**Kick-off: vibrating spider bug toy**

We need a pocket-sized vibrating spider bug for a toy brand that sells online to parents of children from three years up. The listing's picture sells it, so it must read as a spider at a glance: a sculpted, armoured body with eight limbs in its outline, in two contrasting colours. It travels in a thin mailer among other goods. Most returns of such toys are for a snapped limb or a bug that doesn't run out of the packet.

**Targets**

- Volume: 300,000 a year.
- Size: within 80 mm long, 85 mm wide and 30 mm high.
- Mass: 20 g at most, with its cell.
- Running: creeps head first at 30 mm/s or more on a smooth table or tiled floor. Only what drives it may touch the floor.
- Power: one 1.5 V cell of a size sold everywhere, lasting about an hour of running.
- Cell change: by a parent with a small screwdriver. The cell then comes out with finger and thumb. The fastener must stay with its cover.
- Safety: ASTM F963. The cell must stay enclosed under the 67 N tension test, wherever the toy is gripped.
- On and off: by a child's finger. The control must survive a 20 N push.
- Handling: it must still run after falls of 0.9 m onto a hard floor. A limb tip pressed with 4 N must spring back.

**Making it**

The maker is a moulder of small plastic toys with a stamping shop. Its moulds can have two slides at most, and it has no paint line. Hand work should stop at placing pieces and a few solder joints.

# The design

### What the brief asks of 14 grams

The toy has to hop, so its shaking force must exceed its weight. Under the 20 g limit I aim for 14 g, which weighs 0.014 × 9.81 = 0.14 N. The handling loads are far larger: 67 N on anything that can be gripped, 20 N on the switch and 4 N on a limb tip. A fall of 0.9 m brings only 0.12 J.

### Limbs for show, short legs for running

The obvious layout lets the spider's own limbs drive it. They reach some 30 mm out, though. A rubber limb of 5 by 3 mm and that length, with a modulus near 8 MPa, sags about 2.3 mm under a sixth of the toy's weight. It would soak up the vibration. In hard plastic it would rattle instead of stepping.

I therefore separate the jobs. A narrow core runs on six short rubber legs, and a sculpted shell sits on top. The shell has six fixed legs and two palps, which make the eight limbs. Its lowest tips stay about 1.8 mm off the floor. A blue shell on a clear orange core gives two colours without paint.

### One cell, stood on edge

An AAA cell weighs about 11.5 g. With the other 12 g it breaks the 20 g limit, so I take an LR44 of 2 g.

Laid flat, its 11.6 mm and two 1.1 mm walls make a core 13.8 mm wide. On edge, with its axis across the body, it fits a housing 11.2 mm wide, and the legs stand close beside it. The price is height: the cell hangs below the belly, and the door bulges to 2.6 mm above the floor.

The motor draws 40 mA, and at that drain I expect some 45 mAh from the cell: 45 / 40 = 1.1 hours.

### Making it hop forward

The motor is a bought coreless one, 6 mm across and 10 mm long, with a 0.5 g brass weight crimped on. The weight's centre lies 0.9 mm off the axis. At 7,500 rpm (785 rad/s) it pulls with 0.0005 × 0.0009 × 785² = 0.28 N, twice the toy's weight.

Over the middle feet, that force would have a lever of 13 mm about the rear feet. I put the weight 7.4 mm ahead of the front feet, where the lever is 33 mm. The nose hops while the rear pair drags.

Each leg leans back 20 degrees from root to foot. As the force points down the legs bend and the body moves ahead of its feet. As it points up they spring forward. The feet stand 13 mm apart along the body and 14.8 mm across.

Starting needs 0.0005 × 9.81 × 0.9 = 0.0044 mN m to lift the weight, against 0.1 mN m at stall. The 0.8 mm shaft carries the weight 2.8 mm beyond its bush, so it bends at 0.28 × 2.8 / 0.050 = 16 MPa. No gearing or extra bearing is needed.

### A motor that can't rattle

Any play at the motor eats the hop. The can lies in two saddles of the lower housing. With the rear saddle as pivot, the weight lifts it at the middle with 0.28 × 10.5 / 2.3 = 1.3 N. A rubber pad under the roof, squeezed 0.5 mm, presses it down with an estimated 7 N. Two roof ribs end 0.1 mm above the can and catch it in a fall.

### Keeping the cell in

The door takes the full width of the belly. Two toes hook over the floor ahead of it, and an M1.6 screw holds the tail. A 67 N pull on the bulge acts 6.9 mm behind the toes' grip, and the screw sits 15.5 mm behind it. The screw takes 67 × 6.9 / 15.5 = 30 N and the toes 37 N. The screw's brass insert is set from above onto a shoulder, so the pull can't draw it out through the hole. Gripped by its head, the screw takes all 67 N: 31 MPa on that shoulder, where ABS yields near 40.

The screw has a thin neck. Once out of the insert, its thread stands above the door's tapped hole and keeps it captive. With the door off, 3 mm of the cell's faces is free for finger and thumb.

The housing halves are welded ultrasonically. The seam is about 100 mm long and roughly 0.5 mm wide, so 67 N gives 1.3 MPa.

The shell could be screwed on, but a loose core is a small part with a button cell in it. Three tenons are cemented into the roof for good. Each has over 30 mm² of joint, so even one alone would carry a straight pull of 67 N at 2.2 MPa. A limb gripped 38 mm out pries at them harder: that must be worked out before release, and may call for wider tenons. Four ribs squeeze the rubber band by 0.15 mm and steady the shell's flanks.

### Materials and tools for 300,000 a year

- **Shell:** stiff, tough PVC of 70 Shore D, with 1.25 mm walls. It bends far before it breaks, though 4 N at a tip, which I estimate would overstress ABS, stresses it as much. The mould parts along the limbs and needs no slides. The sprue comes down the ribbed socket on the thorax, and the gate is drilled out.
- **Housings and door:** clear ABS, which welds well and takes the solvent cement. The main walls are 1.1 mm, and the ribs and pockets draw straight out, so these moulds have no slides either.
- **Leg carrier:** SEBS rubber of 75 Shore A, moulded onto the roof. One piece gives six legs, their band and the motor pad. This mould uses the two slides allowed.
- **Contacts:** 0.12 mm spring stainless from a progressive die, nickel plated so that they solder.

### Three solder joints

The plus contact's arm reaches the slide switch directly. The only wires are the motor's two leads, 0.5 mm thick. One goes to the switch's middle pin and the other to a tag on the minus contact. All three joints lie in a row over the switch, open from above. The leads are cut too short to reach the weld or the cell.

### Assembly and service

Set the insert hot into the lower housing. Place the switch, press in the contacts and lay in the motor, then solder. Weld on the upper housing with its legs. Fit cell, door and screw, and run the bare core before cementing the shell, so that no dead core gets one. A parent can change the cell. Nobody can repair the motor.

### Check against the brief

- **Look:** met. Eight limbs and two colours, without paint.
- **Volume and tooling:** tooling met; cavities and cycle times for 300,000 a year aren't set. Every piece is moulded, stamped or bought, and only the leg carrier's mould has slides, two of them.
- **Hand work:** met only with stations for the insert, contacts, weld, screw and cement, for tapping the door and for drilling out the shell's gate. Placing and three solder joints remain by hand.
- **Size:** met, at about 72 by 76 by 26 mm within 80 by 85 by 30.
- **Mass:** met by estimate, at 14 g of 20 g.
- **Speed:** to be tested. I expect some 50 mm/s. The path will wander, because the weight also swings the nose sideways.
- **Only the driving legs touch:** met at rest, to be tested while running. Standing, the front pair sinks an estimated 0.25 mm, and the blue tips stay about 1.8 mm up. Softer rubber would use that up.
- **One hour:** to be tested. The 1.1 hours leave little margin.
- **Captive screw:** met in normal use. It can't drop out, but someone who pulls on it and keeps unscrewing can wind its thread back through the door.
- **Cell change:** to be tested. The cell's faces are free, but finger and thumb must push the soft legs aside to reach them.
- **67 N with the cell enclosed:** to be tested. I estimate about 30 MPa in the door. A rubber leg pulled that hard will tear: even its root, with 4.9 mm², would see 13.5 MPa, and it is thinner toward the foot. That opens no way to the cell, but it ends the toy. That stays open: the legs must grow thicker, though they would step less, or the buyer must allow it.
- **20 N on the switch, and a child's finger:** to be tested. The switch has about 0.15 mm of room at each end, so a hard shove may slide it against its soldered arm. Ribs must close that room.
- **Falls of 0.9 m and 4 N on a limb tip:** to be tested. The knees' stress has to be worked out against the PVC's yield first, and may call for thicker ones.
- **Rest of ASTM F963:** not shown. The PVC's plasticiser, battery marking, torque and compression are still to be checked.
- **Mailer:** open. A pack that spares the limbs and holds the switch off isn't designed yet.

design.py (build123d, millimetres) builds the pieces and their assembly, and ends with product, the parts list, where each made piece names the folder of its shop programs. Its other words: bodies: what moves as one, the first standing still; joins: how the copies of a body hold; joints: a tree, each at 0 in the pose drawn; flexible: thin and springy; cables: drawn only; order: each copy with the way it comes from, and how far; show: about six seconds of the product at work; in_place: wound, tied or threaded where it sits; limbs: a latch, tab or flap that bends as part of its piece; yearly: how many are made in a year; spec: the ratings, loads, sizes and flows of such a product; turn: leaves its place by turning; drives: what moves each axis. Part 1 of 2:

FILE: design.py
import functools
import math
from itertools import accumulate

from build123d import *

# X runs from head to tail, and the origin lies on the floor under the core. The mouldings share this origin.

# ---- Shell: trunk. Outlines give the +y half. Domes are rows of (x, half width, crown height)
SHELL_WALL = 1.25
SKIRT_DRAFT = 2
DOME_BASE = 11.5
ABDOMEN_DOME = ((-13, 8.6, 19.2), (-5, 13, 21.6), (3, 16.5, 23.7), (11, 17, 24.6), (19, 14, 24), (27, 8.4, 20.4))
ABDOMEN_PLAN = [(-10.2, 7), (-8.2, 8), (-7.6, 10.4), (-3.4, 12.9), (0.5, 13.5), (4.2, 14.9), (11, 14.7), (14.2, 13.3), (16.2, 11.6), (20.5, 9.7), (24, 6), (26, 2)]
ABDOMEN_HEM = [(-12, 16.4), (-8.4, 16.6), (-7.5, 14.2), (-5.5, 14.6), (10.5, 14.4), (14, 15.4), (20, 17.2), (28, 17.6)]  # x, height of the lower edge
THORAX_DOME = ((-30, 11.5, 16.3), (-25, 12, 17.6), (-20, 11.5, 19.2), (-15, 11.1, 20.1), (-10, 10.6, 20))
THORAX_PLAN = [(-28.4, 1.4), (-29.7, 3.6), (-28.7, 6.8), (-26, 9.2), (-23.4, 10.5), (-21, 9.2), (-17.5, 8.9), (-14.4, 9.8), (-11.9, 9.5), (-11.9, 5)]
THORAX_HEM = 12.2
WAIST_X, WAIST = (-13.3, -8.9), [(0, 19.7), (3.8, 19.3), (6.6, 17.9), (6.7, 15.5)]  # from x to x; y, z
TUNNEL_X, TUNNEL = (-13.6, -7), [(0, 18), (3.6, 17.7), (5.6, 16.8), (7.5, 15.7), (7.65, 10)]  # the core passes under the waist
# The spine: x, half widths of its crest and its foot, their heights
SPINE = [(-8, 0.9, 2.8, 21.7, 20.7), (-5.4, 1, 3.8, 22.9, 20.9), (1.2, 1.5, 3.6, 24.9, 23.7), (2, 1.5, 3.6, 25.1, 24.5), (12, 1.9, 3.1, 24.9, 24.1), (13.4, 2.3, 4.7, 24.9, 23.2), (20.2, 1.2, 2.6, 24.3, 22.9), (22.5, 1.1, 2, 23.4, 22.3), (25.2, 1, 1.7, 21.8, 20.9)]
SPINE_KEEL = [(-9, 20), (-7, 19), (1, 19), (2.6, 20.4), (12.4, 19.2), (13.1, 22.6), (20, 22.6), (26, 20.1)]  # x, height of its lower edge
SPINE_ROOM = [(-7.3, 1.4, 20.1), (-5.5, 1.6, 20.6), (2, 2.3, 23), (14, 1.7, 23.1)]  # x, half width, height: cored from below
CREST, CREST_FACE = [(1.7, 1.25), (12.6, 1.25), (14.4, 0.5)], (2, 0, 25.35, -0.02, 0)
CREST_GROOVES = [[(5.2, 25.05), (11.2, 24.95)], [(15.8, 24.4), (20.1, 24), (22.4, 23.15), (24.6, 21.85)]]  # x, height of the floor
SLOT_WALL, SLOT_FOOT, SLOT_FROM = 1.1, 17.5, 2.8  # a wall hangs along the outer side of each slot
SLOT = [(-6.8, 2.6), (-4.4, 6.3), (-2, 8.1), (8.6, 8.1), (10.6, 6.6), (12.6, 2.6)]
SCOOPS = [([(1.8, 7), (3, 13), (6.4, 13), (9, 10.4), (9.4, 7)], (2.2, 8.3, 21.1, 0.15, -0.3)), ([(10, 3), (11, 9), (22, 6), (22, 1.4), (15, 1.4)], (13, 4.6, 23.5, -0.04, -0.14))]
FLANK_GROOVES = [((16.2, 5.9), (17.2, 11.8)), ((17.6, 5.6), (18.8, 11.2))]
FLANK_RIB = ((12.9, 3.4, 23.9), (13.1, 4.6, 23.2), 0.7)
GROOVE, GROOVE_DEPTH = 0.7, 0.3
FORK = [(-8.4, 0), (-11.3, 1.4), (-10.9, 3.2), (-9, 4.2), (-7.6, 3), (-6.2, 1.9), (-1.5, 1.1), (2.2, 0.5)]  # the forked relief on the back
FORK_FACE, FORK_BARS = (-8.6, 0, 22.25, 0.335, 0), (-6.1, -3.8)
FORK_NOSE = [(-12, 19.8), (-9.2, 22), (-9.2, 24), (-12, 24)]  # its prongs slope down to the waist
SOCKET_X, SOCKET_Z, SOCKET_TILT, SOCKET_FOOT = -17.1, 20, 13, 16.9
SOCKET_D, SOCKET_MOUTH, SOCKET_BORE, SOCKET_RIBS, SOCKET_RIB_D = 8.6, 7.8, 6.1, 12, 0.9
SOCKET_LAND_D, SOCKET_LAND = 5, 1  # the ribs end on a plain land, where the shell is gated
COLLAR_RIBS = [((-13.4, 1.6, 19.9), (-11.6, 2, 19.6), 1.3), ((-14, 3.4, 19.5), (-11.9, 4.2, 19.1), 1.3)]
EYES = [((-25.6, 0, 17.3), (-22.8, 0, 17.6), 2.2), ((-24.2, 2.9, 17.2), (-22.6, 2.7, 17.1), 2.2), ((-25, 6.1, 15.9), (-23.6, 5.7, 15.9), 2.8)]  # front, back, diameter
LENS_D, LENS_RISE = 1.3, 40  # each eye has a lens that looks forward and up
DIMPLE, DIMPLE_D = (-13.9, 6, 19.4), 1.5
CHEEK_GROOVES = [((-19, 4.9), (-18.3, 6.3))]
CHEEK_NOTCH, NOTCH_DEPTH = [(-14.4, 8.3), (-11.2, 8.9), (-11.2, 5.3)], 0.45  # a vee in each rear corner of the thorax

# ---- Shell: limbs of the +y side. All six legs are mirrored, and clear the floor
FRONT_FACE, MIDDLE_FACE, REAR_FACE = (-20.5, 11, 14.2, 0.05, -0.37), (-11.4, 16.9, 13.6, 0.17, -0.25), (8, 16, 15.2, -0.04, -0.35)
HIP_FACE, JAW_FACE = (-16, 9, 15.9, 0, -0.3), (-33, 7, 13.5, 0.25, -0.2)
PLATES = {  # top face, thickness, outline
    "front thigh": (FRONT_FACE, 2.7, [(-20.8, 11.4), (-21.2, 14.6), (-22.3, 16), (-21.2, 17.3), (-19.2, 16.7), (-17.9, 18.1), (-17.7, 19.9), (-16.1, 19.7), (-16.2, 17.3), (-15.6, 15.2), (-17.3, 12.6)]),
    "front knee": ((-18, 22, 10.1, 0.05, -0.3), 2.5, [(-18, 20.9), (-18.8, 24), (-17, 25.3), (-15.9, 24.7), (-14.1, 24.8), (-14.3, 23.5), (-15.7, 23), (-15.3, 21.7), (-16.8, 19)]),
    "middle hip": (HIP_FACE, 3, [(-20, 7.4), (-20.5, 10.5), (-17, 12), (-14.2, 12.1), (-11.2, 11.5), (-11.1, 9.6), (-13, 7.4)]),
    "middle thigh": (MIDDLE_FACE, 2.5, [(-16, 10.6), (-12.8, 15.6), (-13.1, 17.6), (-11.2, 18.4), (-9.8, 17.2), (-8.3, 17.5), (-6.7, 18.8), (-5.8, 17.7), (-7.2, 16.3), (-8, 14.3), (-10.6, 12.5), (-12.4, 10)]),
    "middle knee": ((-5, 21, 13.4, 0.17, -0.2), 2.6, [(-6.3, 19.3), (-5.7, 21.8), (-6, 24), (-3.4, 23.5), (-1.4, 22.2), (-2, 20.9), (-3.6, 20.9), (-4.4, 19.5), (-6.1, 17.9)]),
    "jaw root": ((-28, 3, 14.3, 0.1, 0), 2.5, [(-27.4, 1.3), (-29.8, 1.6), (-30.9, 4), (-27.4, 5)]),
    "rear thigh": (REAR_FACE, 2.6, [(6, 15.2), (5.1, 17.6), (6.6, 19.1), (7.2, 21.2), (7, 23.4), (8.7, 24.6), (10.7, 24), (12, 25.6), (14.4, 26.2), (15.7, 24.9), (15.7, 23), (14, 21.1), (12.8, 18.9), (10.3, 17.3), (9, 14.8)]),
}
JAW, JAW_THICK, JAW_BEVEL = [(-26, 2.6), (-30.5, 3), (-34.6, 5), (-35.3, 7.8), (-32.8, 10.3), (-27.6, 10.7), (-25, 8.2)], 3.3, 0.95
# Blades and horns are rows of (x, y, z, width, thickness) along their middle
BLADES = {
    "front": [(-18.6, 22.6, 8.5, 5.4, 3), (-20.5, 27, 6.9, 5.8, 3), (-23, 30.8, 5, 5, 2.9), (-25, 33, 3.9, 4, 2.7), (-27.4, 34.8, 3.1, 3, 2.5)],
    "middle": [(-6, 22.2, 11.5, 5.4, 3), (-5.6, 27.4, 10.3, 5.6, 3), (-5.6, 31.6, 9, 4.8, 2.9), (-6.1, 35, 7.8, 3.9, 2.7), (-6.8, 37.9, 7, 3, 2.5)],
    "rear": [(18.4, 26.5, 9.3, 4.9, 2.6), (22.3, 27.1, 8.3, 4.2, 2.6), (26.3, 28.4, 7.1, 3.7, 2.5), (31.3, 30.9, 5.4, 2.8, 2.3)],
}
HORNS = {
    "front hip": [(-20.5, 7.6, 13.6, 2.9, 2.5), (-19.7, 13.2, 12.1, 2.6, 2.1)],
    "front shin": [(-18.3, 15.4, 11.1, 3, 1.8), (-17.9, 23.4, 8.3, 3, 1.8)],
    "middle shin": [(-9.7, 15.5, 12.4, 3.2, 1.7), (-4.9, 23.1, 11.5, 3.4, 1.7)],
    "rear strut": [(9.5, 14.3, 14.5, 2.8, 2), (13.2, 19.3, 12.3, 2.8, 2), (16, 25.4, 10.2, 2.4, 1.9)],
    "rear shin": [(13.6, 23.4, 10.8, 3.8, 1.7), (15, 28.6, 9.3, 3.8, 1.7)],
    "rear knee": [(13.8, 28.7, 9.5, 2.5, 2.5), (16.6, 27.5, 9.5, 3.3, 2.3), (20.5, 27, 8.7, 3.2, 1.9)],
    "palp root": [(-22.6, 8.6, 13.6, 3.2, 2.6), (-24.8, 11.1, 12.5, 4.1, 3), (-26.8, 13.4, 11.3, 3.1, 2.3)],
    "palp": [(-25.9, 12.5, 11.6, 3.4, 2.7), (-28, 14.5, 10.7, 3.7, 2.7), (-31, 15.6, 10.1, 3.1, 2.5), (-34, 15.2, 9.5, 2.7, 2.3), (-37.1, 13.1, 9.1, 2.3, 2.2)],
    "fang": [(-33.6, 7.4, 11.7, 4.4, 2), (-36.3, 6.7, 11.6, 3.8, 2), (-38.1, 5.2, 11.4, 2.6, 1.8), (-39.8, 2.9, 11.3, 1.7, 1.6)],
    "fang root": [(-29.8, 3, 12.5, 2, 2.1), (-33, 3.8, 12, 2.2, 2), (-36.2, 6.1, 11.6, 1.8, 1.5)],
}
# The pistons and knuckles of the knees: from, to, diameter
RODS = [((-19.8, 16.6, 10.7), (-19.7, 19, 9.8), 2.3), ((-19.6, 18.6, 9.8), (-19.5, 22.8, 8.4), 1.6), ((-18.4, 18.2, 10.9), (-18.5, 19.6, 10.3), 1.3), ((-18, 20.7, 9.9), (-18.3, 22.4, 9.3), 1.6),
        ((-10.4, 17, 12.3), (-8.7, 19.3, 11.9), 2.3), ((-8.9, 19, 11.9), (-6.7, 22.6, 11.4), 1.6), ((-8.2, 18.1, 13), (-7.6, 18.9, 12.9), 1.3), ((-6.8, 19.9, 12.9), (-6.1, 21.6, 12.5), 1.6),
        ((12.1, 24.9, 10.7), (13, 27.6, 9.8), 2.5), ((15.4, 25.4, 10.8), (15.9, 26.6, 10.3), 1.5)]
CUFFS = [((-14.4, 11.2, 15), (-12.1, 10.6, 15.2), 1.3), ((-24.8, 9.9, 13.7), (-23.5, 11, 13.7), 1.2)]  # the ridges across the middle hip and the palp's root
KNUCKLES = [(-20.2, 15.5, 11.9, 2.4), (-11.5, 16.5, 13, 2.4), (-26.2, 33.5, 4.1, 2.2), (-6.8, 36.2, 8, 2.2)]  # domes on the thighs and toes: x, y, z, diameter
THIGH_DISH, THIGH_DISH_D = (8.9, 22.4), 2.2  # a round recess in the rear thigh
RINGS = [(-24.4, 31.1, 4.5, 128), (-25.5, 32.4, 3.9, 135), (-6.6, 33.2, 8.3, 97), (-6.8, 34.7, 7.8, 100)]  # the ankle rings: x, y, z, heading
RING_R, RING_WIRE = 1.2, 1
PALP_STUDS, STUD_D = [(-34.1, 14.1, 9.8), (-35.4, 13.4, 9.6), (-36.6, 13, 9.5)], 1.3
SCORES = [((-20.3, 23.9, 9.7), (-18.2, 24.6, 9.7)), ((-20.7, 24.9, 9.35), (-18.6, 25.6, 9.35)), ((-7.2, 24.2, 12.7), (-5, 24.1, 12.7)), ((-7.1, 25.3, 12.45), (-4.9, 25.2, 12.45)),
          ((-29.6, 6.6, 14.5), (-28.7, 8.8, 14.3)), ((-18.2, 9.6, 15.75), (-16.2, 10.8, 15.4)), ((-13.6, 13.3, 14.15), (-11.6, 12.3, 14.75)), ((-26.3, 11.8, 13.3), (-25.1, 12.9, 13.3))]  # short grooves on blades, jaw, hip, thigh and palp
HIP_X, HIP_Y, HIP_FOOT, HIP_STEPS = 7.4, 16.2, 12.9, [(5, 15.5), (3.4, 16.4)]  # the stepped disc at each rear leg's root: diameter, top

# ---- Core: a welded housing on three rubber legs a side
WALL, DRAFT = 1.1, 1
BELLY, SEAM, EAVE, BILGE = 4.9, 12.5, 15, 1.2  # heights, and the bevel round the belly
CORE_PLAN = [(-26.1, 0), (-25.1, 3.9), (-23, 5.2), (-18, 5.6), (14.3, 5.6), (16.5, 0)]  # at the seam
ROOF = [(-23, 0, 15.5), (-22, 2.8, 15.4), (4, 0, 18.7), (4, 3.5, 18), (13.8, 0, 16.3), (13, 3, 16.1)]  # ridge and shoulders
LIP, LIP_PLAY, END_RIB = 1.1, 0.1, 2.25  # the roof's ribs reach this far into the tub and locate it
WELD_SINK, RIDGE_FOOT, RIDGE_TOP = 0.3, 0.5, 0.14  # the energy director on the tub's rim
PIP_H, PIP_FOOT, PIP_TIP = 0.6, 0.8, 0.2  # pips on the switch: the weld crushes half their height, which takes up all play
BAND_PLAN = [(-27.1, 0), (-25.8, 4.5), (-23, 6.6), (-20.4, 7.4), (15.2, 7.4), (17.4, 1)]  # the rubber band that carries the legs
BAND_DRAFT = 2
# Beside each leg, and over the motor, the rubber runs through a window in the roof's side into a head behind it
ANCHORS, ANCHOR_W, ANCHOR_SILL, ANCHOR_Y = (-18.5, -8.5, 9.6), 2.2, 13.5, 3.8  # the windows: x, width, lower edge, inner edge
HEAD_W, HEAD_Y, HEAD_FOOT = 3, 3.1, 12.7  # the heads lap them on all four sides
FOOT_X, LEG_PITCH, LEG_Y, LEG_SPLAY = -1.4, 13, 6.55, 4  # the middle foot; the roots' distance from the middle; degrees outward, clear of the tub
# In 75 Shore A the front pair sinks 0.25 under the toy, the blue legs stay 1.8 off the floor, and sideways the six bear five times its weight
LEG = [(13, 4.7, 2.1, 0.75), (8.9, 3.55, 1.65, 1), (4.8, 2.1, 1.2, 1), (0.7, 0.25, 0.75, 0.7)]  # z, ahead of the foot, half sizes along x and y
LEG_FLEX = 4  # degrees that a leg gives under load

# Motor: coreless, 6 x 10, bought with its weight crimped on, which lies ahead of the front legs
MOTOR_D, MOTOR_L, MOTOR_NOSE_D, MOTOR_NOSE_L, SHAFT_D, SHAFT_OUT = 6, 10, 2.2, 0.5, 0.8, 4.9
MOTOR_X, MOTOR_Z = -18.5, 9.5  # the middle of its front face
MOTOR_RPM = 7500
SADDLES = (MOTOR_X + 2.6, MOTOR_X + 7.2)
# Between the saddles the rubber crosses under the roof, and a pad on it presses the can down with some 7 N; the weight lifts it with 1 N
PAD_X, PAD_L, PAD_W, PAD_SQUEEZE = sum(SADDLES) / 2, 1.8, 3, 0.5  # its squeeze once welded
MOTOR_PLAY = 0.1  # under the roof's ribs once welded, which stop the can in a fall
STOP_TOP = 8.2  # the front stop stays under its bush
WEIGHT_R, WEIGHT_L, WEIGHT_GABLE, WEIGHT_EAVE, WEIGHT_CORNER = 3, 3.2, 1.2, 0.25, 0.3  # 0.5 g at 0.9 mm: 0.27 N at full speed, twice what the toy weighs
# Slide switch SPDT 8.5 x 3.7, across the body with its lever through the belly
SLIDE_SWITCH_L = 8.5  # body length along the travel
SLIDE_SWITCH_W = 3.7  # body width
SLIDE_SWITCH_H = 3.5  # body height, along the lever
SLIDE_SWITCH_TURN = 0  # 0: lever up from the board, 90: lever level with the board
SLIDE_SWITCH_MID = 1.75  # height of the body's middle above the board
SLIDE_SWITCH_LEVER = 3  # how far the lever stands out
SLIDE_SWITCH_LEVER_X = 2  # lever size along the travel
SLIDE_SWITCH_LEVER_Y = 1.5  # lever size across
SLIDE_SWITCH_TRAVEL = 2  # travel from one position to the next
SLIDE_SWITCH_WAYS = 2  # positions
SLIDE_SWITCH_PINS = [[-2.5, 0], [0, 0], [2.5, 0]]  # pins' places on the board, x and y
SLIDE_SWITCH_PEGS = []  # x of the frame's solder legs, if it has them
SLIDE_SWITCH_PIN = 0.6  # pin width
SWITCH_X, SWITCH_Z = -5.35, 6.7  # the middle of the face that the lever leaves
SEAT_PLAY, LEDGE_Y, SWITCH_POST_Y, SWITCH_PIP_Y, LEVER_PLAY = 0.1, 2.9, 3.3, 3.8, 0.5
# Cell: IEC LR44 (AG13), 5 to 5.4 high, on edge with its axis across the body
CELL_D, CELL_H, CELL_CAP_D, CELL_CAP_H = 11.6, 5.4, 8.6, 0.4
CELL_X, CELL_Z = 4.4, 9.6
WELL_FRONT, WELL_REAR, WELL_HALF, WELL_TOP = CELL_X - 6.3, CELL_X + 6, 2.85, 11.9
BULKHEAD_TOP = 10.4  # between switch and cell, well under the solder joints
SEAT = 6.9  # behind the switch the tub ends at this height and the door is its belly: with the door off, finger and thumb take 3 mm of the cell's faces
CRADLE_HALF, CRADLE_PLAY = 4.2, 0.25  # a rib of the roof stops the cell; its play once welded
# Contacts: a leaf between two barbed prongs, which sit in slots; the front prong goes on as an arm to the switch
STRIP = 0.12
CONTACT_W, CONTACT_L, CONTACT_BAR, PRONG_W = 5.8, 5.6, 1.1, 1.3
BARB_AT, BARB_L, BARB_OUT = 2.2, 1.2, 0.24
LEAF_W, LEAF_ROOT, LEAF_ANGLE, LEAF_TIP_ANGLE, LEAF_TIP, LEAF_R = 1.8, 1.2, 15, 45, 0.6, 0.5
LEAF_FREE = 8  # degrees, 0.6 at the crest: 0.9 N on the highest cell, and 0.4 N on the lowest in the widest well
CONTACT_Y, CONTACT_Z = 3.9, SEAT + 0.6  # its back, and its lower edge
CONTACT_SLOT_W, CONTACT_SLOT_T, CONTACT_LIP = 5.9, 0.25, 0.7
ARM_W, JOG_AT, JOG_ANGLE = 1, 4.4, 35  # ahead of the cell's axis the arm steps in to the row of the switch's pins
PLUS_REACH, MINUS_REACH, TAG_HOLE = 10.2, 8.1, 0.45  # the plus arm ends along the outer pin, the minus arm short of it, as a tag
# Cell door: flush with the belly and the sides. Two toes hook over the floor beside the switch; behind, a captive M1.6 screw runs in a brass insert
DOOR_PLAY, DOOR_RELIEF = 0.15, 6.2  # above this height its front is open, to swing past the cell
SHUT_OFF = 3  # draft of the tub's edge ahead of the door, where the mould's halves meet in the toes' windows
DOOR_BULGE = [(6, 4.2, BELLY), (2.7, 3.85, 3), (2.2, 3.2, 2.6)]  # either side of the cell's axis, y, z
TOE_Y, TOE_LIFT, TOE_ROOM = 4.25, 0.05, 2.45  # its outer face, its play over the floor, and its window's length behind the door's front edge
TOE = [(-1.2, WALL + TOE_LIFT), (-1.4, 1.35), (-1.4, 2), (-0.9, 2.75), (0, 3), (0.9, 2.9), (1.7, 2.5), (2.3, 2), (2.3, WALL + TOE_LIFT)]  # from that edge, about which it swings
SCREW_X, SCREW_D, SCREW_PITCH, SCREW_L, SCREW_THREAD = 13, 1.6, 0.35, 6, 2.4
SCREW_HEAD_D, SCREW_HEAD_H, SCREW_NECK_D, SCREW_HOLE, SCREW_FUNNEL = 3.2, 1.3, 1.15, 2, 3.2
INSERT_D, INSERT_L, INSERT_TOP = 2.6, 3, 11.5  # set in from above onto a shoulder; the loosened screw's thread finds room under it
INSERT_TAPER, LEAD_IN = 0.08, 0.3  # its bore narrows by so much toward the shoulder
POST_D, POST_PLAY = 2.2, 0.05  # a post of the roof stands over it and takes the driver's thrust; its play once welded
TAIL_RIB_X, TAIL_RIB_Y = 12.2, 2.8  # beside its boss, two ribs locate the roof
# The shell is cemented to the roof by three tenons, under head, waist and spine; four ribs steady its flanks on the band
TENONS = [(-22.2, 7, 14.4, 16, 17.4), (-9.6, 3, 14.4, 17.6, 19.3), (SCREW_X, 3, 15, 19, 24)]  # x, width across, heights of the mortise's floor and mouth and of the tenon's root
TENON_T, CEMENT, MORTISE_WALL, MORTISE_LEAD = 2.2, 0.05, 1, 0.2
BAND_GAP, SQUEEZE = 0.1, 0.15
GRIPS, GRIP_T, GRIP_LEDGE, GRIP_FOOT = (-17, 13), 1.1, 6, 13
LEAD_D = 0.5
BAND_Y = max(y for x, y in BAND_PLAN)
FLOOR, RIM = BELLY + WALL, SEAM - WELD_SINK
SCREW_NECK_L = SCREW_L - SCREW_THREAD
SWITCH_TOP, PIN_PITCH = SWITCH_Z + SLIDE_SWITCH_H, SLIDE_SWITCH_PINS[-1][0]
PIN_FACE = PIN_PITCH + SLIDE_SWITCH_PIN / 2
LEG_ROOTS = [FOOT_X + k * LEG_PITCH - LEG[0][1] for k in (-1, 0, 1)]


def both(half):
    """A whole outline from its +y half."""
    return [*half, *((x, -y) for x, y in reversed(half) if y)]


def arch(half):
    """A whole cross section from its +y half of (y, z), which starts at the crown."""
    return [*half, *((-y, z) for y, z in reversed(half) if y)]


def inset(points, by):
    """The polygon with all its sides moved inward."""
    turn = math.copysign(1, sum(a[0] * b[1] - a[1] * b[0] for a, b in zip(points, [*points[1:], points[0]])))
    moved = []
    for k, corner in enumerate(points):
        a, b, c = Vector(points[k - 1]), Vector(corner), Vector(points[(k + 1) % len(points)])
        n, m = (Vector(-side.Y, side.X).normalized() * turn for side in (b - a, c - b))
        moved.append(tuple(b + (n + m) * (by / max(1 + n.dot(m), 0.6)))[:2])
    return moved


def loop(corners, radius):
    """A closed smooth wire round a polygon, its corners rounded over about that length."""
    poles = []
    for k, corner in enumerate(corners):
        before, after = (other - corner for other in (corners[k - 1], corners[(k + 1) % len(corners)]))
        poles += [corner + before * min(radius / before.length, 1 / 3), corner, corner + after * min(radius / after.length, 1 / 3)]
    return Wire([Edge.make_bspline(poles, range(len(poles) + 1), 3, periodic=True)])


def lean(high, draft):
    return high * math.tan(math.radians(draft))


def height(face, x, y):
    return face[2] + face[3] * (x - face[0]) + face[4] * (y - face[1])


def level(z):
    return (0, 0, z, 0, 0)


def rim(points, face, by=0, lift=0, radius=0.8):
    """An outline laid on a sloping face."""
    return loop([Vector(x, y, height(face, x, y) + lift) for x, y in inset(points, by)], radius)


def skin(*runs):
    """A solid lofted through runs of wires, each run starting where the last one ended."""
    sides = [face for wires in runs for face in Shell.make_loft(wires).faces()]
    return Solid(Shell([Face(runs[0][0]), *sides, Face(runs[-1][-1])])).fix()


def tapered(points, low, high, by=0, draft=SKIRT_DRAFT, radius=0.8):
    """A prism with rounded corners that narrows upward, or widens if the draft is negative."""
    return skin([rim(points, level(low), by, radius=radius), rim(points, level(high), by + lean(high - low, draft), radius=radius)])


def plate(face, thick, points, edge=0.7, bevel=False, radius=0.8):
    """An armour plate: upright sides, a rounded lower edge and a rounded or bevelled upper one."""
    low, bulge = 0.5, 0.5 if bevel else 0.3
    steps = [(low, -thick), (0.3 * low, 0.3 * low - thick), (0, low - thick), (0, -edge), (bulge * edge, -bulge * edge), (edge, 0)]
    wires = [rim(points, face, by * (1 if bevel else 0.75), dz, radius) for by, dz in steps]
    return skin(wires[:3], wires[2:4], wires[3:])


def horn(rows, root, tip, bevel, soft):
    """A limb lofted through upright, bevelled sections; its ends are rounded over root and tip."""
    run = [0, *accumulate(math.dist(a[:2], b[:2]) for a, b in zip(rows, rows[1:]))]
    path = Edge.make_spline([r[:3] for r in rows], parameters=run)
    size = Edge.make_spline([(s, *r[3:]) for s, r in zip(run, rows)], parameters=run)

    def section(s, less=0, scale=1):
        share = s / run[-1]
        middle, way = path @ share, path % share
        side, up = Vector(-way.Y, way.X).normalized(), Vector(0, 0, 1)
        w, h = ((size @ share).Y / 2 - less) * scale, ((size @ share).Z / 2 - 0.7 * less) * scale
        c = 2 * bevel * min(w, h)
        corners = [(w, h - c), (w - c, h), (c - w, h), (-w, h - c), (-w, c - h), (c - w, -h), (w - c, -h), (w, c - h)]
        return loop([middle + side * u + up * v for u, v in corners], soft * h)

    count = len(rows) - 1
    middle = [section(root + (run[-1] - root - tip) * k / count) for k in range(count + 1)]
    first = [section(root * (1 - math.sin(a)), less=root * (1 - math.cos(a))) for a in map(math.radians, (74, 37))]
    last = [section(run[-1] - tip * (1 - math.sin(a)), scale=math.cos(a)) for a in map(math.radians, (39, 78))]
    return skin([*first, middle[0]], middle, [middle[-1], *last])


def rod(a, b, d):
    """A round bar with domed ends, from centre a to centre b."""
    a, b = Vector(a), Vector(b)
    way = (b - a).normalized()
    across_it = Vector(-way.Y, way.X).normalized()
    up = way.cross(across_it)
    corners = [(across_it * math.sin(t) - up * math.cos(t)) * (0.554 * d) for t in (k * math.pi / 4 for k in range(8))]
    ends = [(d / 2 * math.sin(t), math.cos(t)) for t in map(math.radians, (0, 39, 78))]
    first, last = ([Wire([Edge.make_bspline([centre + way * (sign * out) + c * scale for c in corners], range(9), 3, periodic=True)]) for out, scale in ends] for centre, sign in ((a, -1), (b, 1)))
    return skin(first[::-1], [first[0], last[0]], last)


@functools.cache
def dome(rows, wall=0):
    """A vault along X through half ellipses, or the room under it."""
    wires, turns = [], [math.pi * k / 6 for k in range(7)]
    for x, half, crown in rows:
        a, b = half - wall, crown - DOME_BASE - 1.15 * wall
        bow = Edge.make_spline([(x, a * math.cos(t), DOME_BASE + b * math.sin(t)) for t in turns], [(0, 0, b), (0, 0, -b)], parameters=turns, scale=False)
        wires.append(Wire([bow, *Wire.make_polygon([bow @ 1, (x, -a, 8), (x, a, 8), bow @ 0], close=False).edges()]))
    return Solid.make_loft(wires)


def on_dome(rows, x, y):
    """The height of the vault there."""
    a, b = next((a, b) for a, b in zip(rows, rows[1:]) if x <= b[0])
    half, crown = (u + (v - u) * (x - a[0]) / (b[0] - a[0]) for u, v in zip(a[1:], b[1:]))
    return DOME_BASE + (crown - DOME_BASE) * math.sqrt(1 - (y / half) ** 2)


def skirted(rows, plan, hem, bevel, radius):
    """A vault trimmed by a drafted skirt, with a bevel along the shoulder."""
    plan = both(plan)
    shoulder = [on_dome(rows, x, y) - bevel for x, y in plan]
    draft = lean(sum(shoulder) / len(shoulder) - hem, SKIRT_DRAFT)
    low = loop([Vector(x, y, z) for (x, y), z in zip(inset(plan, draft), shoulder)], radius)
    high = loop([Vector(x, y, on_dome(rows, x, y) + 0.5) for x, y in inset(plan, draft + 1.2 * bevel)], radius)
    top = rim(plan, level(27), draft + 1.3 * bevel, radius=radius)
    return dome(rows) & skin([rim(plan, level(hem), radius=radius), low], [low, high], [high, top])


def across(profile, y0, y1):
    """A side profile of (x, z), drawn from y0 to y1."""
    return Solid.extrude(Face(Wire.make_polygon([(x, y0, z) for x, z in profile])), (0, y1 - y0, 0))


def along(profile, x0, x1):
    """A cross section of (y, z), drawn from x0 to x1."""
    return Solid.extrude(Face(Wire.make_polygon([(x0, y, z) for y, z in profile])), (x1 - x0, 0, 0))


def under(line, half=20, floor=0):
    """All that lies below a line of (x, z)."""
    return across([(line[0][0], floor), *line, (line[-1][0], floor)], -half, half)


def ridge(sections):
    """A faceted body through (x, half section) stations."""
    return Solid.make_loft([Wire.make_polygon([(x, y, z) for y, z in arch(half)]) for x, half in sections], ruled=True)


def pair(*shapes):
    """The shapes and their mirror images."""
    return [*shapes, *(s.mirror(Plane.XZ) for s in shapes)]


def furrow(rows, a, b):
    """A groove of even depth in a vault."""
    with BuildSketch(Plane.XY.offset(DOME_BASE + 4)) as slot:
        with Locations(Location((Vector(a) + Vector(b)) / 2, math.degrees(math.atan2(b[1] - a[1], b[0] - a[0])))):
            SlotCenterToCenter(math.dist(a, b), GROOVE)
    return Solid.extrude(slot.sketch.face(), (0, 0, 12)) - dome(rows, GROOVE_DEPTH)


def abdomen_room(wall):
    return dome(ABDOMEN_DOME, wall) & tapered(both(ABDOMEN_PLAN), DOME_BASE + 0.5, 27, wall, radius=1.2)


def thorax_room(wall):
    return dome(THORAX_DOME, wall) & tapered(both(THORAX_PLAN), THORAX_HEM - 3, 22, wall - lean(3, SKIRT_DRAFT))


def spine():
    """The faceted ridge between the slots."""
    body = ridge([(x, [(crest, high), (foot, low), (foot + lean(low - 18, SKIRT_DRAFT), 18)]) for x, crest, foot, high, low in SPINE])
    return body - under(SPINE_KEEL)


def score(a, b):
    """A short groove with a flat floor, from a to b on a face."""
    a, b = Vector(a), Vector(b)
    way = Vector(b.X - a.X, b.Y - a.Y).normalized()
    side = Vector(-way.Y, way.X)
    corners = lambda half, up: [p + way * (s * half) + side * (t * half) + Vector(0, 0, up) for p, s, t in ((a, -1, -1), (b, 1, -1), (b, 1, 1), (a, -1, 1))]
    return Solid.make_loft([Wire.make_polygon(corners(GROOVE / 5, -GROOVE_DEPTH)), Wire.make_polygon(corners(GROOVE, 2 * GROOVE_DEPTH))], ruled=True)


def slot(foot=SLOT_FOOT - 0.5):
    return tapered(SLOT, foot, 27, lean(18 - foot, SKIRT_DRAFT), -SKIRT_DRAFT)


def oblong(x, width, by, z0, z1, draft=0.5):
    """A tenon's section, grown by so much at z0, and narrowing toward z1."""
    with BuildSketch(Plane((x, 0, z0))) as section:
        SlotOverall(width + 2 * by, TENON_T + 2 * by, rotation=90)
    with BuildPart() as part:
        extrude(section.sketch, abs(z1 - z0), dir=(0, 0, z1 - z0), taper=draft)
    return part.part


def tenon(x, width, floor, mouth, root):
    """It stands on the floor of its mortise."""
    with BuildPart() as part:
        add(oblong(x, width, 0, floor, root, -0.5))
        chamfer(part.edges().group_by(Axis.Z)[0], MORTISE_LEAD)
    return part.part


def grip(x):
    """A rib that stands on the band and squeezes its side."""
    face = BAND_Y - SQUEEZE - lean(EAVE - SEAM, BAND_DRAFT)
    profile = [(GRIP_LEDGE - 0.3, 25), (GRIP_LEDGE, EAVE), (face, EAVE), (face + 0.05, GRIP_FOOT + 0.6), (face + 0.5, GRIP_FOOT), (face + 1.2, GRIP_FOOT), (face + 1.6, 25)]
    return along(profile, x - 2, x + 2) & block(x - GRIP_T / 2, x + GRIP_T / 2, 4, 11, 24, GRIP_FOOT - 1)


def socket_bore():
    """The ribbed bore with its countersunk mouth."""
    with BuildPart() as bore:
        with BuildSketch(Plane((SOCKET_X, 0, SOCKET_FOOT + SOCKET_LAND))):
            Circle(SOCKET_BORE / 2)
            with PolarLocations(SOCKET_BORE / 2, SOCKET_RIBS):
                Circle(SOCKET_RIB_D / 2, mode=Mode.SUBTRACT)
        extrude(amount=5)
        with Locations((SOCKET_X, 0, SOCKET_FOOT)):
            Cylinder(SOCKET_LAND_D / 2, 3 * SOCKET_LAND)
        with Locations(Location((SOCKET_X, 0, SOCKET_Z), (0, -SOCKET_TILT, 0))):
            Cone(SOCKET_MOUTH / 2 - 0.55, SOCKET_MOUTH / 2 + 0.55, 1.1)
    return bore.part


@functools.cache
def limbs():
    """The legs, palp, jaw and fang of the +y side."""
    with BuildPart() as side:
        for sizes in PLATES.values():
            add(plate(*sizes))
        add(plate(JAW_FACE, JAW_THICK, JAW, JAW_BEVEL, True, 0.35))
        for rows in HORNS.values():
            add(horn(rows, 0.6, 0.9, 0.3, 0.5))
        for rows in BLADES.values():
            add(horn(rows, 0.5, 1.5, 0.26, 0.2))
        for sizes in RODS + CUFFS:
            add(rod(*sizes))
        for x, y, z, heading in RINGS:
            with Locations(Location((x, y, z), (0, 0, heading)) * Rot(0, 90, 0)):
                Torus(RING_R, RING_WIRE / 2)
        with Locations(*PALP_STUDS):
            Sphere(STUD_D / 2)
        for x, y, z, d in KNUCKLES:
            with Locations((x, y, z)):
                Sphere(d / 2, rotation=(0, 90, 0))
        x, y = THIGH_DISH
        with Locations(Plane((x, y, height(REAR_FACE, x, y)), z_dir=(-REAR_FACE[3], -REAR_FACE[4], 1))):
            Cone(THIGH_DISH_D / 2 - GROOVE_DEPTH, THIGH_DISH_D / 2 + GROOVE_DEPTH, 2 * GROOVE_DEPTH, mode=Mode.SUBTRACT)
        for k, (d, top) in enumerate(HIP_STEPS):
            add(plate(level(top), top - HIP_FOOT - k, [(HIP_X + 0.52 * d * math.cos(t), HIP_Y + 0.52 * d * math.sin(t)) for t in (n * math.pi / 5 for n in range(10))], 0.45))
        add([score(a, b) for a, b in SCORES], mode=Mode.SUBTRACT)
    return side.part


@functools.cache
def abdomen():
    with BuildPart() as part:
        add(skirted(ABDOMEN_DOME, ABDOMEN_PLAN, DOME_BASE + 1, 0.9, 1.2))
        add(abdomen_room(SHELL_WALL), mode=Mode.SUBTRACT)
        add(under(ABDOMEN_HEM), mode=Mode.SUBTRACT)
        for outline, floor in SCOOPS:
            add(pair(skin([rim(outline, floor), rim(outline, floor, -1.5, 1.8)])), mode=Mode.SUBTRACT)
        add(pair(*(furrow(ABDOMEN_DOME, a, b) for a, b in FLANK_GROOVES)), mode=Mode.SUBTRACT)
        within = dome(ABDOMEN_DOME, 0.8 * SHELL_WALL)
        add(pair(tapered(SLOT, SLOT_FOOT, 25, -SLOT_WALL, -DRAFT) & block(-8.2, 15, SLOT_FROM, 12, 26, 16, DRAFT) & within))
        add(pair(slot()), mode=Mode.SUBTRACT)
        add(spine())
        add(plate(CREST_FACE, 1.6, both(CREST), 0.15, True, 0.3))
        add(plate(FORK_FACE, 3.3, both(FORK), 0.3, radius=0.5) - across(FORK_NOSE, -5, 5))
        add(ridge([(x, [(half / 2, top + 0.6), (half, top), (half + 0.2, 18.2)]) for x, half, top in SPINE_ROOM]), mode=Mode.SUBTRACT)
        add([ridge([(x, [(GROOVE, z + 0.9), (GROOVE / 3, z)]) for x, z in floor]) for floor in CREST_GROOVES], mode=Mode.SUBTRACT)
        add([score((x, -0.8, height(FORK_FACE, x, 0)), (x, 0.8, height(FORK_FACE, x, 0))) for x in FORK_BARS], mode=Mode.SUBTRACT)
        add(pair(rod(*FLANK_RIB), grip(GRIPS[1]) & within))
    return part.part


def eye(front, back, d):
    """A hood that runs back into the head, and the lens in it."""
    a, out = math.radians(LENS_RISE), (d - LENS_D) / 2 + 0.2
    return [rod(front, back, d), Pos(Vector(front) + Vector(-math.cos(a), 0, math.sin(a)) * out) * Rot(0, 0, 90) * Solid.make_sphere(LENS_D / 2)]


@functools.cache
def make_shell():
    with BuildPart() as shell:
        add(skirted(THORAX_DOME, THORAX_PLAN, THORAX_HEM, 0.9, 0.8))
        add(pair(*(furrow(THORAX_DOME, a, b) for a, b in CHEEK_GROOVES)), mode=Mode.SUBTRACT)
        add(pair(tapered(CHEEK_NOTCH, DOME_BASE + 3, 22, draft=-SKIRT_DRAFT, radius=0.4) - dome(THORAX_DOME, NOTCH_DEPTH)), mode=Mode.SUBTRACT)
        x, y, z = DIMPLE
        with Locations((x, y, z), (x, -y, z)):
            Cone(DIMPLE_D / 4, DIMPLE_D * 0.8, 1.8, mode=Mode.SUBTRACT)
        for middle, *sides in zip(*(eye(*sizes) for sizes in EYES)):
            add([middle, *pair(*sides)])
        add(pair(*limbs().solids()))
        add(thorax_room(SHELL_WALL), mode=Mode.SUBTRACT)
        add(pair(grip(GRIPS[0]) & dome(THORAX_DOME, SHELL_WALL / 2)))
        add(along(arch(WAIST), *WAIST_X))
        add(pair(*(rod(*rib) for rib in COLLAR_RIBS)))
        ring = Solid.make_cylinder(SOCKET_D / 2, 6, Plane((SOCKET_X, 0, SOCKET_FOOT)))
        add(ring.split(Plane(Location((SOCKET_X, 0, SOCKET_Z), (0, -SOCKET_TILT, 0))), Keep.BOTTOM))
        add(socket_bore(), mode=Mode.SUBTRACT)
        add(abdomen())
        add([along(arch(TUNNEL), *TUNNEL_X), band(-BAND_GAP, 9, EAVE + 0.2) & block(-30, -21, -9, 9, 8, 17)], mode=Mode.SUBTRACT)
        add([tenon(*sizes) for sizes in TENONS])
    return shell.part


def solid_of(points):
    """A faceted body, symmetric about the centre plane, from its +y corners."""
    with BuildPart() as hull:
        ConvexPolyhedron([*points, *((x, -y, z) for x, y, z in points if abs(y) > 1e-6)])
    return hull.part.solid()


def facets(plan, levels):
    """A body with flat sides through a plan, drawn in at each (height, inset)."""
    return Solid.make_loft([Wire.make_polygon([(x, y, z) for x, y in inset(both(plan), by)]) for z, by in levels], ruled=True)


def block(x0, x1, y0, y1, z0, z1, draft=0.5):
    """A rib, boss or pocket that has its size at z0 and narrows toward z1."""
    by = lean(abs(z1 - z0), draft)
    return Solid.make_loft([Wire.make_polygon([(x0 + k, y0 + k, z), (x1 - k, y0 + k, z), (x1 - k, y1 - k, z), (x0 + k, y1 - k, z)]) for z, k in ((z0, 0), (z1, by))], ruled=True)


def barrel(x0, x1, d):
    """A round seat on the motor's axis."""
    return Solid.make_cylinder(d / 2, x1 - x0, Plane((x0, 0, MOTOR_Z), x_dir=(0, 0, 1), z_dir=(1, 0, 0)))


def drum(r, half):
    """A round seat on the cell's axis."""
    return Solid.make_cylinder(r, 2 * half, Plane((CELL_X, -half, CELL_Z), x_dir=(0, 0, -1), z_dir=(0, 1, 0)))


def tub(wall=0, top=RIM):
    """The lower housing's outer body, or the room in it."""
    mitre, corner = wall * math.tan(math.radians(22.5)), lean(SEAM - BELLY - BILGE, DRAFT)
    return facets(CORE_PLAN, [(BELLY + wall, corner + BILGE + mitre), (BELLY + BILGE + mitre, corner + wall), (top, wall + lean(SEAM - top, DRAFT))])


def roof(wall=0, below=0):
    """The upper housing's outer body, or the room in it."""
    low = SEAM - wall - below
    plan = lambda z: [(x, y, z) for x, y in inset(both(CORE_PLAN), wall + lean(z - SEAM, DRAFT))[: len(CORE_PLAN)]]
    return solid_of([*plan(low), *plan(EAVE - 0.7 * wall), *((x, y * (1 - 0.1 * wall), z - 1.04 * wall) for x, y, z in ROOF)])


def cell_well():
    """The room that the cell is pushed up into. It widens upward, like the windows and slots that open into it."""
    return block(WELL_FRONT, WELL_REAR, -WELL_HALF, WELL_HALF, SEAT, RIM, -0.5)


def door_room(play=0, draft=SHUT_OFF):
    """The part of the belly that the door takes."""
    return block(WELL_FRONT + play, CORE_PLAN[-1][0] + 2, -BAND_Y, BAND_Y, SEAT, BELLY - 0.1, -draft)


def funnel():
    """The countersink that leads the screw's tip into its hole."""
    return Solid.make_cone(SCREW_FUNNEL / 2, SCREW_HOLE / 2, (SCREW_FUNNEL - SCREW_HOLE) / 2, Plane((SCREW_X, 0, SEAT)))


@functools.cache
def make_lower_housing():
    wide, tail = BAND_Y, CORE_PLAN[-1][0]
    switch_front, switch_rear = SWITCH_X - SLIDE_SWITCH_W / 2 - SEAT_PLAY, SWITCH_X + SLIDE_SWITCH_W / 2 + SEAT_PLAY
    slot_half, toe_rear, toe_inner = CONTACT_SLOT_W / 2, WELL_FRONT + TOE_ROOM, WELL_HALF - SEAT_PLAY
    with BuildPart() as ribs:
        add([block(x - WALL / 2, x + WALL / 2, -wide, wide, BELLY, MOTOR_Z) for x in SADDLES])
        add(block(MOTOR_X - SEAT_PLAY - WALL, MOTOR_X - SEAT_PLAY, -wide, wide, BELLY, STOP_TOP))  # the motor's front stop
        add(block(MOTOR_X + MOTOR_L + SEAT_PLAY, switch_front, -wide, wide, BELLY, MOTOR_Z))  # its rear stop, and the switch's pocket
        add(barrel(MOTOR_X, MOTOR_X + MOTOR_L, MOTOR_D), mode=Mode.SUBTRACT)
        add(pair(block(switch_front - 0.5, switch_rear + 0.5, LEDGE_Y, wide, BELLY, SWITCH_Z)))  # ledges under the switch
        add(block(switch_rear - 0.05, WELL_FRONT + 0.5, -WELL_HALF, WELL_HALF, BELLY, BULKHEAD_TOP))  # the well's bulkheads
        add(block(WELL_REAR - 0.5, WELL_REAR + WALL + 0.1, -wide, wide, BELLY, WELL_TOP))
        add(block(WELL_FRONT + 1, tail, -wide, wide, BELLY, SEAT + WALL))  # the floor over the door
        add(block(WELL_REAR, tail, -INSERT_D, INSERT_D, BELLY, WELL_TOP))  # the insert's boss
        add(pair(block(toe_rear - 0.2, CELL_X + slot_half + WALL + 0.1, WELL_HALF - 0.5, wide, BELLY, WELL_TOP)))  # the contacts' seats
        add(tub(WALL / 2), mode=Mode.INTERSECT)
    with BuildPart() as director:
        add(facets(CORE_PLAN, [(RIM, (WALL - RIDGE_FOOT) / 2), (SEAM, (WALL - RIDGE_TOP) / 2)]))
        add(facets(CORE_PLAN, [(RIM, (WALL + RIDGE_FOOT) / 2), (SEAM, (WALL + RIDGE_TOP) / 2)]), mode=Mode.SUBTRACT)
    with BuildPart() as housing:
        add(tub())
        add(tub(WALL, SEAM + 1), mode=Mode.SUBTRACT)
        add(ribs.part)
        add([door_room(), cell_well()], mode=Mode.SUBTRACT)
        window = slot_half - CONTACT_LIP
        add(pair(block(CELL_X - window, CELL_X + window, WELL_HALF - 0.5, CONTACT_Y, SEAT, RIM, -0.5)), mode=Mode.SUBTRACT)  # room for the leaves
        add(pair(block(CELL_X - slot_half, CELL_X + slot_half, CONTACT_Y - CONTACT_SLOT_T, CONTACT_Y, CONTACT_Z, RIM, -0.5)), mode=Mode.SUBTRACT)
        add(pair(block(switch_rear - 0.2, toe_rear, toe_inner, TOE_Y + SEAT_PLAY, FLOOR, RIM, -DRAFT)), mode=Mode.SUBTRACT)  # room for the door's toes
        with BuildSketch(Plane((SWITCH_X, 0, BELLY))):
            RectangleRounded(SLIDE_SWITCH_LEVER_Y + 2 * LEVER_PLAY, SLIDE_SWITCH_LEVER_X + SLIDE_SWITCH_TRAVEL + 2 * LEVER_PLAY, 0.4)
        extrude(amount=WALL + 0.1, taper=-DRAFT, mode=Mode.SUBTRACT)
        with Locations((SCREW_X, 0, INSERT_TOP - INSERT_L)):
            Cone((INSERT_D - INSERT_TAPER) / 2, INSERT_D / 2, WELL_TOP - INSERT_TOP + INSERT_L, align=(Align.CENTER, Align.CENTER, Align.MIN), mode=Mode.SUBTRACT)
        with Locations((SCREW_X, 0, WELL_TOP)):
            Cone(INSERT_D / 2 - 0.1, INSERT_D / 2 + 2 * LEAD_IN + 0.1, 2 * LEAD_IN + 0.2, mode=Mode.SUBTRACT)
            Hole(SCREW_HOLE / 2)
        add(funnel(), mode=Mode.SUBTRACT)
        add(director.part)
    return housing.part


def windows():
    """The notches in the roof's sides that the rubber runs through."""
    return pair(*(block(x - ANCHOR_W / 2, x + ANCHOR_W / 2, ANCHOR_Y, BAND_Y, ANCHOR_SILL, 19, -3) for x in (*ANCHORS, PAD_X)))


def mortise(x, width, floor, mouth, root):
    """The blind seat of a tenon, with room for the cement and a lead-in."""
    return oblong(x, width, CEMENT, floor, mouth + 1, -0.5) + oblong(x, width, CEMENT, mouth - MORTISE_LEAD, mouth + 1, -45)


@functools.cache
def make_upper_housing():
    wide, top, nose, tail = BAND_Y, 19, CORE_PLAN[0][0], CORE_PLAN[-1][0]
    half = WALL / 2 + 0.05
    with BuildPart() as ribs:
        add([block(x - half, x + half, -wide, wide, top, SEAM - LIP) for x in SADDLES])  # over the motor
        add(barrel(MOTOR_X, MOTOR_X + MOTOR_L, MOTOR_D + 2 * (MOTOR_PLAY + WELD_SINK)), mode=Mode.SUBTRACT)
        add(pair(block(SWITCH_X - half, SWITCH_X + half, SWITCH_POST_Y, wide, top, SWITCH_TOP + PIP_H)))  # over the switch
        add(block(CELL_X - CRADLE_HALF, CELL_X + CRADLE_HALF, -half, half, top, EAVE))  # over the cell
        add(drum(CELL_D / 2 + CRADLE_PLAY + WELD_SINK, WALL), mode=Mode.SUBTRACT)
        add([block(nose, nose + END_RIB, -half, half, top, SEAM - LIP), *pair(block(TAIL_RIB_X, tail, TAIL_RIB_Y, TAIL_RIB_Y + 2 * half, top, SEAM - LIP))])
        (head, _, head_floor, *_), _, (rear, _, rear_floor, *_) = TENONS  # these two mortises are tied to the end walls
        add([block(nose, head, -wide, wide, top, head_floor - WALL), block(rear, tail, -wide, wide, top, rear_floor - WALL)])
    spigot = facets(CORE_PLAN, [(BELLY, WALL + LIP_PLAY + lean(SEAM - BELLY, 1.5 * DRAFT)), (SEAM, WALL + LIP_PLAY)])
    with BuildPart() as housing:
        add(roof())
        add(roof(WALL), mode=Mode.SUBTRACT)
        add(ribs.part & (roof(WALL / 2) - under([(-30, SEAM), (30, SEAM)])))
        add(ribs.part & spigot)
        with Locations(*((SWITCH_X, side * SWITCH_PIP_Y, SWITCH_TOP) for side in (1, -1))):
            Cone(PIP_TIP / 2, PIP_FOOT / 2, PIP_H + 0.1, rotation=(0, 0, 45), align=(Align.CENTER, Align.CENTER, Align.MIN))
        for x, width, floor, mouth, root in TENONS:  # the mortises' bosses, above and below the roof
            add(oblong(x, width, CEMENT + MORTISE_WALL, floor, mouth) - roof(WALL / 2))
            add(oblong(x, width, CEMENT + MORTISE_WALL, mouth, floor - WALL) & roof(WALL / 2))
        post_foot = INSERT_TOP + POST_PLAY + WELD_SINK
        with Locations((SCREW_X, 0, post_foot)):
            Cone(POST_D / 2, POST_D / 2 + 0.05, EAVE - post_foot, align=(Align.CENTER, Align.CENTER, Align.MIN))
        add([*(mortise(*sizes) for sizes in TENONS), *windows()], mode=Mode.SUBTRACT)
    return housing.part


def band(by=0, low=SEAM, high=EAVE):
    """The outer body of the rubber band."""
    return facets(BAND_PLAN, [(low, by + lean(low - SEAM, BAND_DRAFT)), (high, by + lean(high - SEAM, BAND_DRAFT))])


def driving_leg(foot):
    """A tapered rubber leg on the +y side that curves back to a round foot."""

    def section(z, ahead, rx, ry):
        return Wire([Edge.make_ellipse(rx, ry, Plane((foot - ahead, LEG_Y + lean(SEAM - z, LEG_SPLAY), z)))])

    z, ahead, rx, ry = LEG[-1]
    toe = [section(z * (1 - math.sin(t) / math.sin(math.radians(70))), ahead * (1 - math.sin(t)), rx * math.cos(t), ry * math.cos(t)) for t in map(math.radians, (35, 70))]
    shank = [section(*row) for row in LEG]
    return skin(shank, [shank[-1], *toe])


@functools.cache
def make_leg_carrier():
    with BuildPart() as keys:
        add(windows())
        add(pair(*(block(x - HEAD_W / 2, x + HEAD_W / 2, HEAD_Y, ANCHOR_Y + 1.3, HEAD_FOOT, 19, -DRAFT) for x in ANCHORS)))
        add(block(*SADDLES, -ANCHOR_Y - 1.3, ANCHOR_Y + 1.3, ANCHOR_SILL - 0.3, 19, 0))  # the bridge between the roof's ribs
        add(block(PAD_X - PAD_L / 2, PAD_X + PAD_L / 2, -PAD_W / 2, PAD_W / 2, MOTOR_Z + MOTOR_D / 4, ANCHOR_SILL, -DRAFT))
        add(Pos(0, 0, WELD_SINK - PAD_SQUEEZE) * barrel(MOTOR_X, MOTOR_X + MOTOR_L, MOTOR_D), mode=Mode.SUBTRACT)
        add(roof(WALL / 4, 2) + [window & roof() for window in windows()], mode=Mode.INTERSECT)
        add(make_upper_housing(), mode=Mode.SUBTRACT)
    with BuildPart() as carrier:
        add(band())
        chamfer(carrier.edges().group_by(Axis.Z)[-1], 0.3)
        add(facets(CORE_PLAN, [(SEAM - 1, -lean(1, DRAFT)), (EAVE + 1, lean(EAVE + 1 - SEAM, DRAFT))]), mode=Mode.SUBTRACT)
        add(keys.part)
        add(pair(*(driving_leg(FOOT_X + k * LEG_PITCH) for k in (-1, 0, 1))))
    return carrier.part


@functools.cache
def make_cell_door():
    well = block(WELL_FRONT - 2, WELL_REAR + 1, -WELL_HALF, WELL_HALF, CELL_Z - CELL_D / 2 - 0.2, CELL_Z, -0.5)
    with BuildPart() as door:
        add(tub() & door_room(DOOR_PLAY, 0))
        add(solid_of([(CELL_X + way * x, y, z) for x, y, z in DOOR_BULGE for way in (1, -1)]))
        add(well & (drum(CELL_D / 2 + SEAT_PLAY, WELL_HALF + 1) + block(WELL_FRONT - 1, CELL_X, -TOE_Y, TOE_Y, DOOR_RELIEF, SEAT + 1)), mode=Mode.SUBTRACT)
        add(pair(across([(WELL_FRONT + x, BELLY + z) for x, z in TOE], WELL_HALF, TOE_Y) - well))
        with Locations((SCREW_X, 0, SEAT)):
            CounterBoreHole(SCREW_D / 2, SCREW_HOLE / 2, SEAT - FLOOR)  # tapped M1.6: the screw's thread passes it and then stands in the counterbore, and its neck stays in it
    return door.part


def slant(step, angle):
    """The straight between two opposed bends of the strip that carries it sideways by step."""
    a = math.radians(angle)
    return (step - (2 * LEAF_R + STRIP) * (1 - math.cos(a))) / math.sin(a)


LEAF_L = slant(CONTACT_Y - STRIP - CELL_H / 2, LEAF_ANGLE)
JOG_L = slant(CONTACT_Y - STRIP - PIN_FACE, JOG_ANGLE)
JOG_END = JOG_AT + (2 * LEAF_R + STRIP) * math.sin(math.radians(JOG_ANGLE)) + JOG_L * math.cos(math.radians(JOG_ANGLE))
TAG_AT = (CONTACT_L - ARM_W / 2, MINUS_REACH - ARM_W / 2)

def contact_outline(reach):
    """The contact's rim in the flat, without the leaf: x runs up, and the arm along +y to that reach."""
    half, inner, arm = CONTACT_W / 2, CONTACT_W / 2 - PRONG_W, CONTACT_L - ARM_W
    edge = [(0, half - 0.3), (0.6, half), (BARB_AT, half), (BARB_AT + BARB_L, half + BARB_OUT), (BARB_AT + BARB_L + 0.3, half)]
    front = [*edge, (arm, half), (arm, reach), (CONTACT_L, reach), (CONTACT_L, inner), (CONTACT_BAR, inner)]
    rear = [*edge, (CONTACT_L, half), (CONTACT_L, inner), (CONTACT_BAR, inner)]
    return [*front, *((x, -y) for x, y in reversed(rear))]


def contact(reach):
    """A contact with its arm toward +y; the leaf and the arm's step stand out toward +z."""
    mean = LEAF_R + STRIP / 2
    with BuildPart() as part:
        with BuildSketch():
            Polygon(*reversed(contact_outline(JOG_AT - 0.2)), align=None)
        extrude(amount=STRIP)
        with BuildSketch(Plane.XZ):
            with BuildLine():
                root = Line((CONTACT_BAR - 0.2, STRIP / 2), (LEAF_ROOT, STRIP / 2))
                knee = JernArc(root @ 1, root % 1, mean, LEAF_ANGLE)
                leaf = PolarLine(knee @ 1, LEAF_L, LEAF_ANGLE)
                crest = JernArc(leaf @ 1, leaf % 1, mean, -LEAF_TIP_ANGLE)
                PolarLine(crest @ 1, LEAF_TIP, LEAF_ANGLE - LEAF_TIP_ANGLE)
            trace(line_width=STRIP)
        extrude(amount=LEAF_W / 2, both=True)
        with BuildSketch(Plane.YZ.offset(CONTACT_L - ARM_W / 2)):
            with BuildLine():
                root = Line((JOG_AT - 0.4, STRIP / 2), (JOG_AT, STRIP / 2))
                out = JernArc(root @ 1, root % 1, mean, JOG_ANGLE)
                step = PolarLine(out @ 1, JOG_L, JOG_ANGLE)
                back = JernArc(step @ 1, step % 1, mean, -JOG_ANGLE)
                PolarLine(back @ 1, reach - JOG_END, 0)
            trace(line_width=STRIP)
        extrude(amount=ARM_W / 2, both=True)
    return part.part


@functools.cache
def make_contact():
    """The plus contact, which is of the other hand."""
    with BuildPart() as plus:
        add(contact(PLUS_REACH))
        mirror(about=Plane.XZ, mode=Mode.REPLACE)
    return plus.part


@functools.cache
def make_minus_contact():
    with BuildPart() as minus:
        add(contact(MINUS_REACH))
        with Locations(TAG_AT):
            Hole(TAG_HOLE / 2)
    return minus.part


def weight_outline():
    """A half disc, heavy toward -y, under a low gable that is crimped onto the shaft."""
    with BuildSketch() as outline:
        with BuildLine():
            ThreePointArc((-WEIGHT_R, 0), (0, -WEIGHT_R), (WEIGHT_R, 0))
            Polyline((WEIGHT_R, 0), (WEIGHT_R, WEIGHT_EAVE), (0, WEIGHT_GABLE), (-WEIGHT_R, WEIGHT_EAVE), (-WEIGHT_R, 0))
        make_face()
        fillet(outline.vertices().filter_by(lambda v: v.Y > WEIGHT_EAVE / 2), WEIGHT_CORNER)
    return outline.sketch


@functools.cache
def make_weight():
    with BuildPart() as weight:
        extrude(weight_outline(), WEIGHT_L, dir=(0, 0, 1))
        Hole(SHAFT_D / 2)
    return weight.part


def make_motor_can():
    """The front face lies on z = 0 and the shaft leaves it toward +z."""
    with BuildPart() as can:
        Cylinder(MOTOR_D / 2, MOTOR_L, align=(Align.CENTER, Align.CENTER, Align.MAX))
        fillet(can.edges().group_by(Axis.Z)[-1], 0.4)
        Cylinder(MOTOR_NOSE_D / 2, MOTOR_NOSE_L, align=(Align.CENTER, Align.CENTER, Align.MIN))  # the front bush
        with Locations((0, 0, -MOTOR_L)):
            Cylinder(MOTOR_D / 2 - 0.5, 0.8, mode=Mode.SUBTRACT)  # the brush cap lies inside the rim
        with Locations((0, 0, MOTOR_NOSE_L)):
            Hole(SHAFT_D / 2 + 0.03, MOTOR_L - 1)
    return can.part


def make_motor_shaft():
    with BuildPart() as shaft:
        with Locations((0, 0, SHAFT_OUT)):
            Cylinder(SHAFT_D / 2, SHAFT_OUT + MOTOR_L - 2, align=(Align.CENTER, Align.CENTER, Align.MAX))
        chamfer(shaft.edges().group_by(Axis.Z)[-1], 0.1)
    return shaft.part


def make_slide_switch_body():
    run = SLIDE_SWITCH_TRAVEL * (SLIDE_SWITCH_WAYS - 1)
    with BuildPart() as body:
        with Locations(Location((0, 0, SLIDE_SWITCH_MID), (SLIDE_SWITCH_TURN, 0, 0))):
            Box(SLIDE_SWITCH_L - 0.4, SLIDE_SWITCH_W - 0.4, SLIDE_SWITCH_H)  # base
            with Locations((0, 0, 0.4)):
                Box(SLIDE_SWITCH_L, SLIDE_SWITCH_W, SLIDE_SWITCH_H - 0.8)  # steel frame folded round it
            with Locations((0, 0, SLIDE_SWITCH_H / 2)):
                Box(SLIDE_SWITCH_LEVER_X + run + 0.2, SLIDE_SWITCH_LEVER_Y + 0.2, 2, mode=Mode.SUBTRACT)
        with Locations(*[(x, y, -1.2) for x, y in SLIDE_SWITCH_PINS]):
            Box(SLIDE_SWITCH_PIN, 0.4, 4)
        for x in SLIDE_SWITCH_PEGS:
            with Locations((x, 0, -1)):
                Box(0.3, 1.1, 4)
    return body.part


def make_slide_switch_lever():
    with BuildPart() as lever:  # drawn at the -x end of its travel
        with Locations(Location((-SLIDE_SWITCH_TRAVEL * (SLIDE_SWITCH_WAYS - 1) / 2, 0, SLIDE_SWITCH_MID), (SLIDE_SWITCH_TURN, 0, 0))):
            with Locations((0, 0, SLIDE_SWITCH_H / 2 - 0.95)):
                Box(SLIDE_SWITCH_LEVER_X, SLIDE_SWITCH_LEVER_Y, SLIDE_SWITCH_LEVER + 0.95, align=(Align.CENTER, Align.CENTER, Align.MIN))
    return lever.part


def make_cell():
    """The can is plus; the minus cap looks toward +z."""
    with BuildPart() as cell:
        with Locations((0, 0, -CELL_CAP_H / 2)):
            Cylinder(CELL_D / 2, CELL_H - CELL_CAP_H)
        fillet(cell.edges().filter_by(GeomType.CIRCLE), 0.5)
        with Locations((0, 0, (CELL_H - CELL_CAP_H) / 2)):
            Cone(CELL_CAP_D / 2 + 0.3, CELL_CAP_D / 2, CELL_CAP_H)
    return cell.part
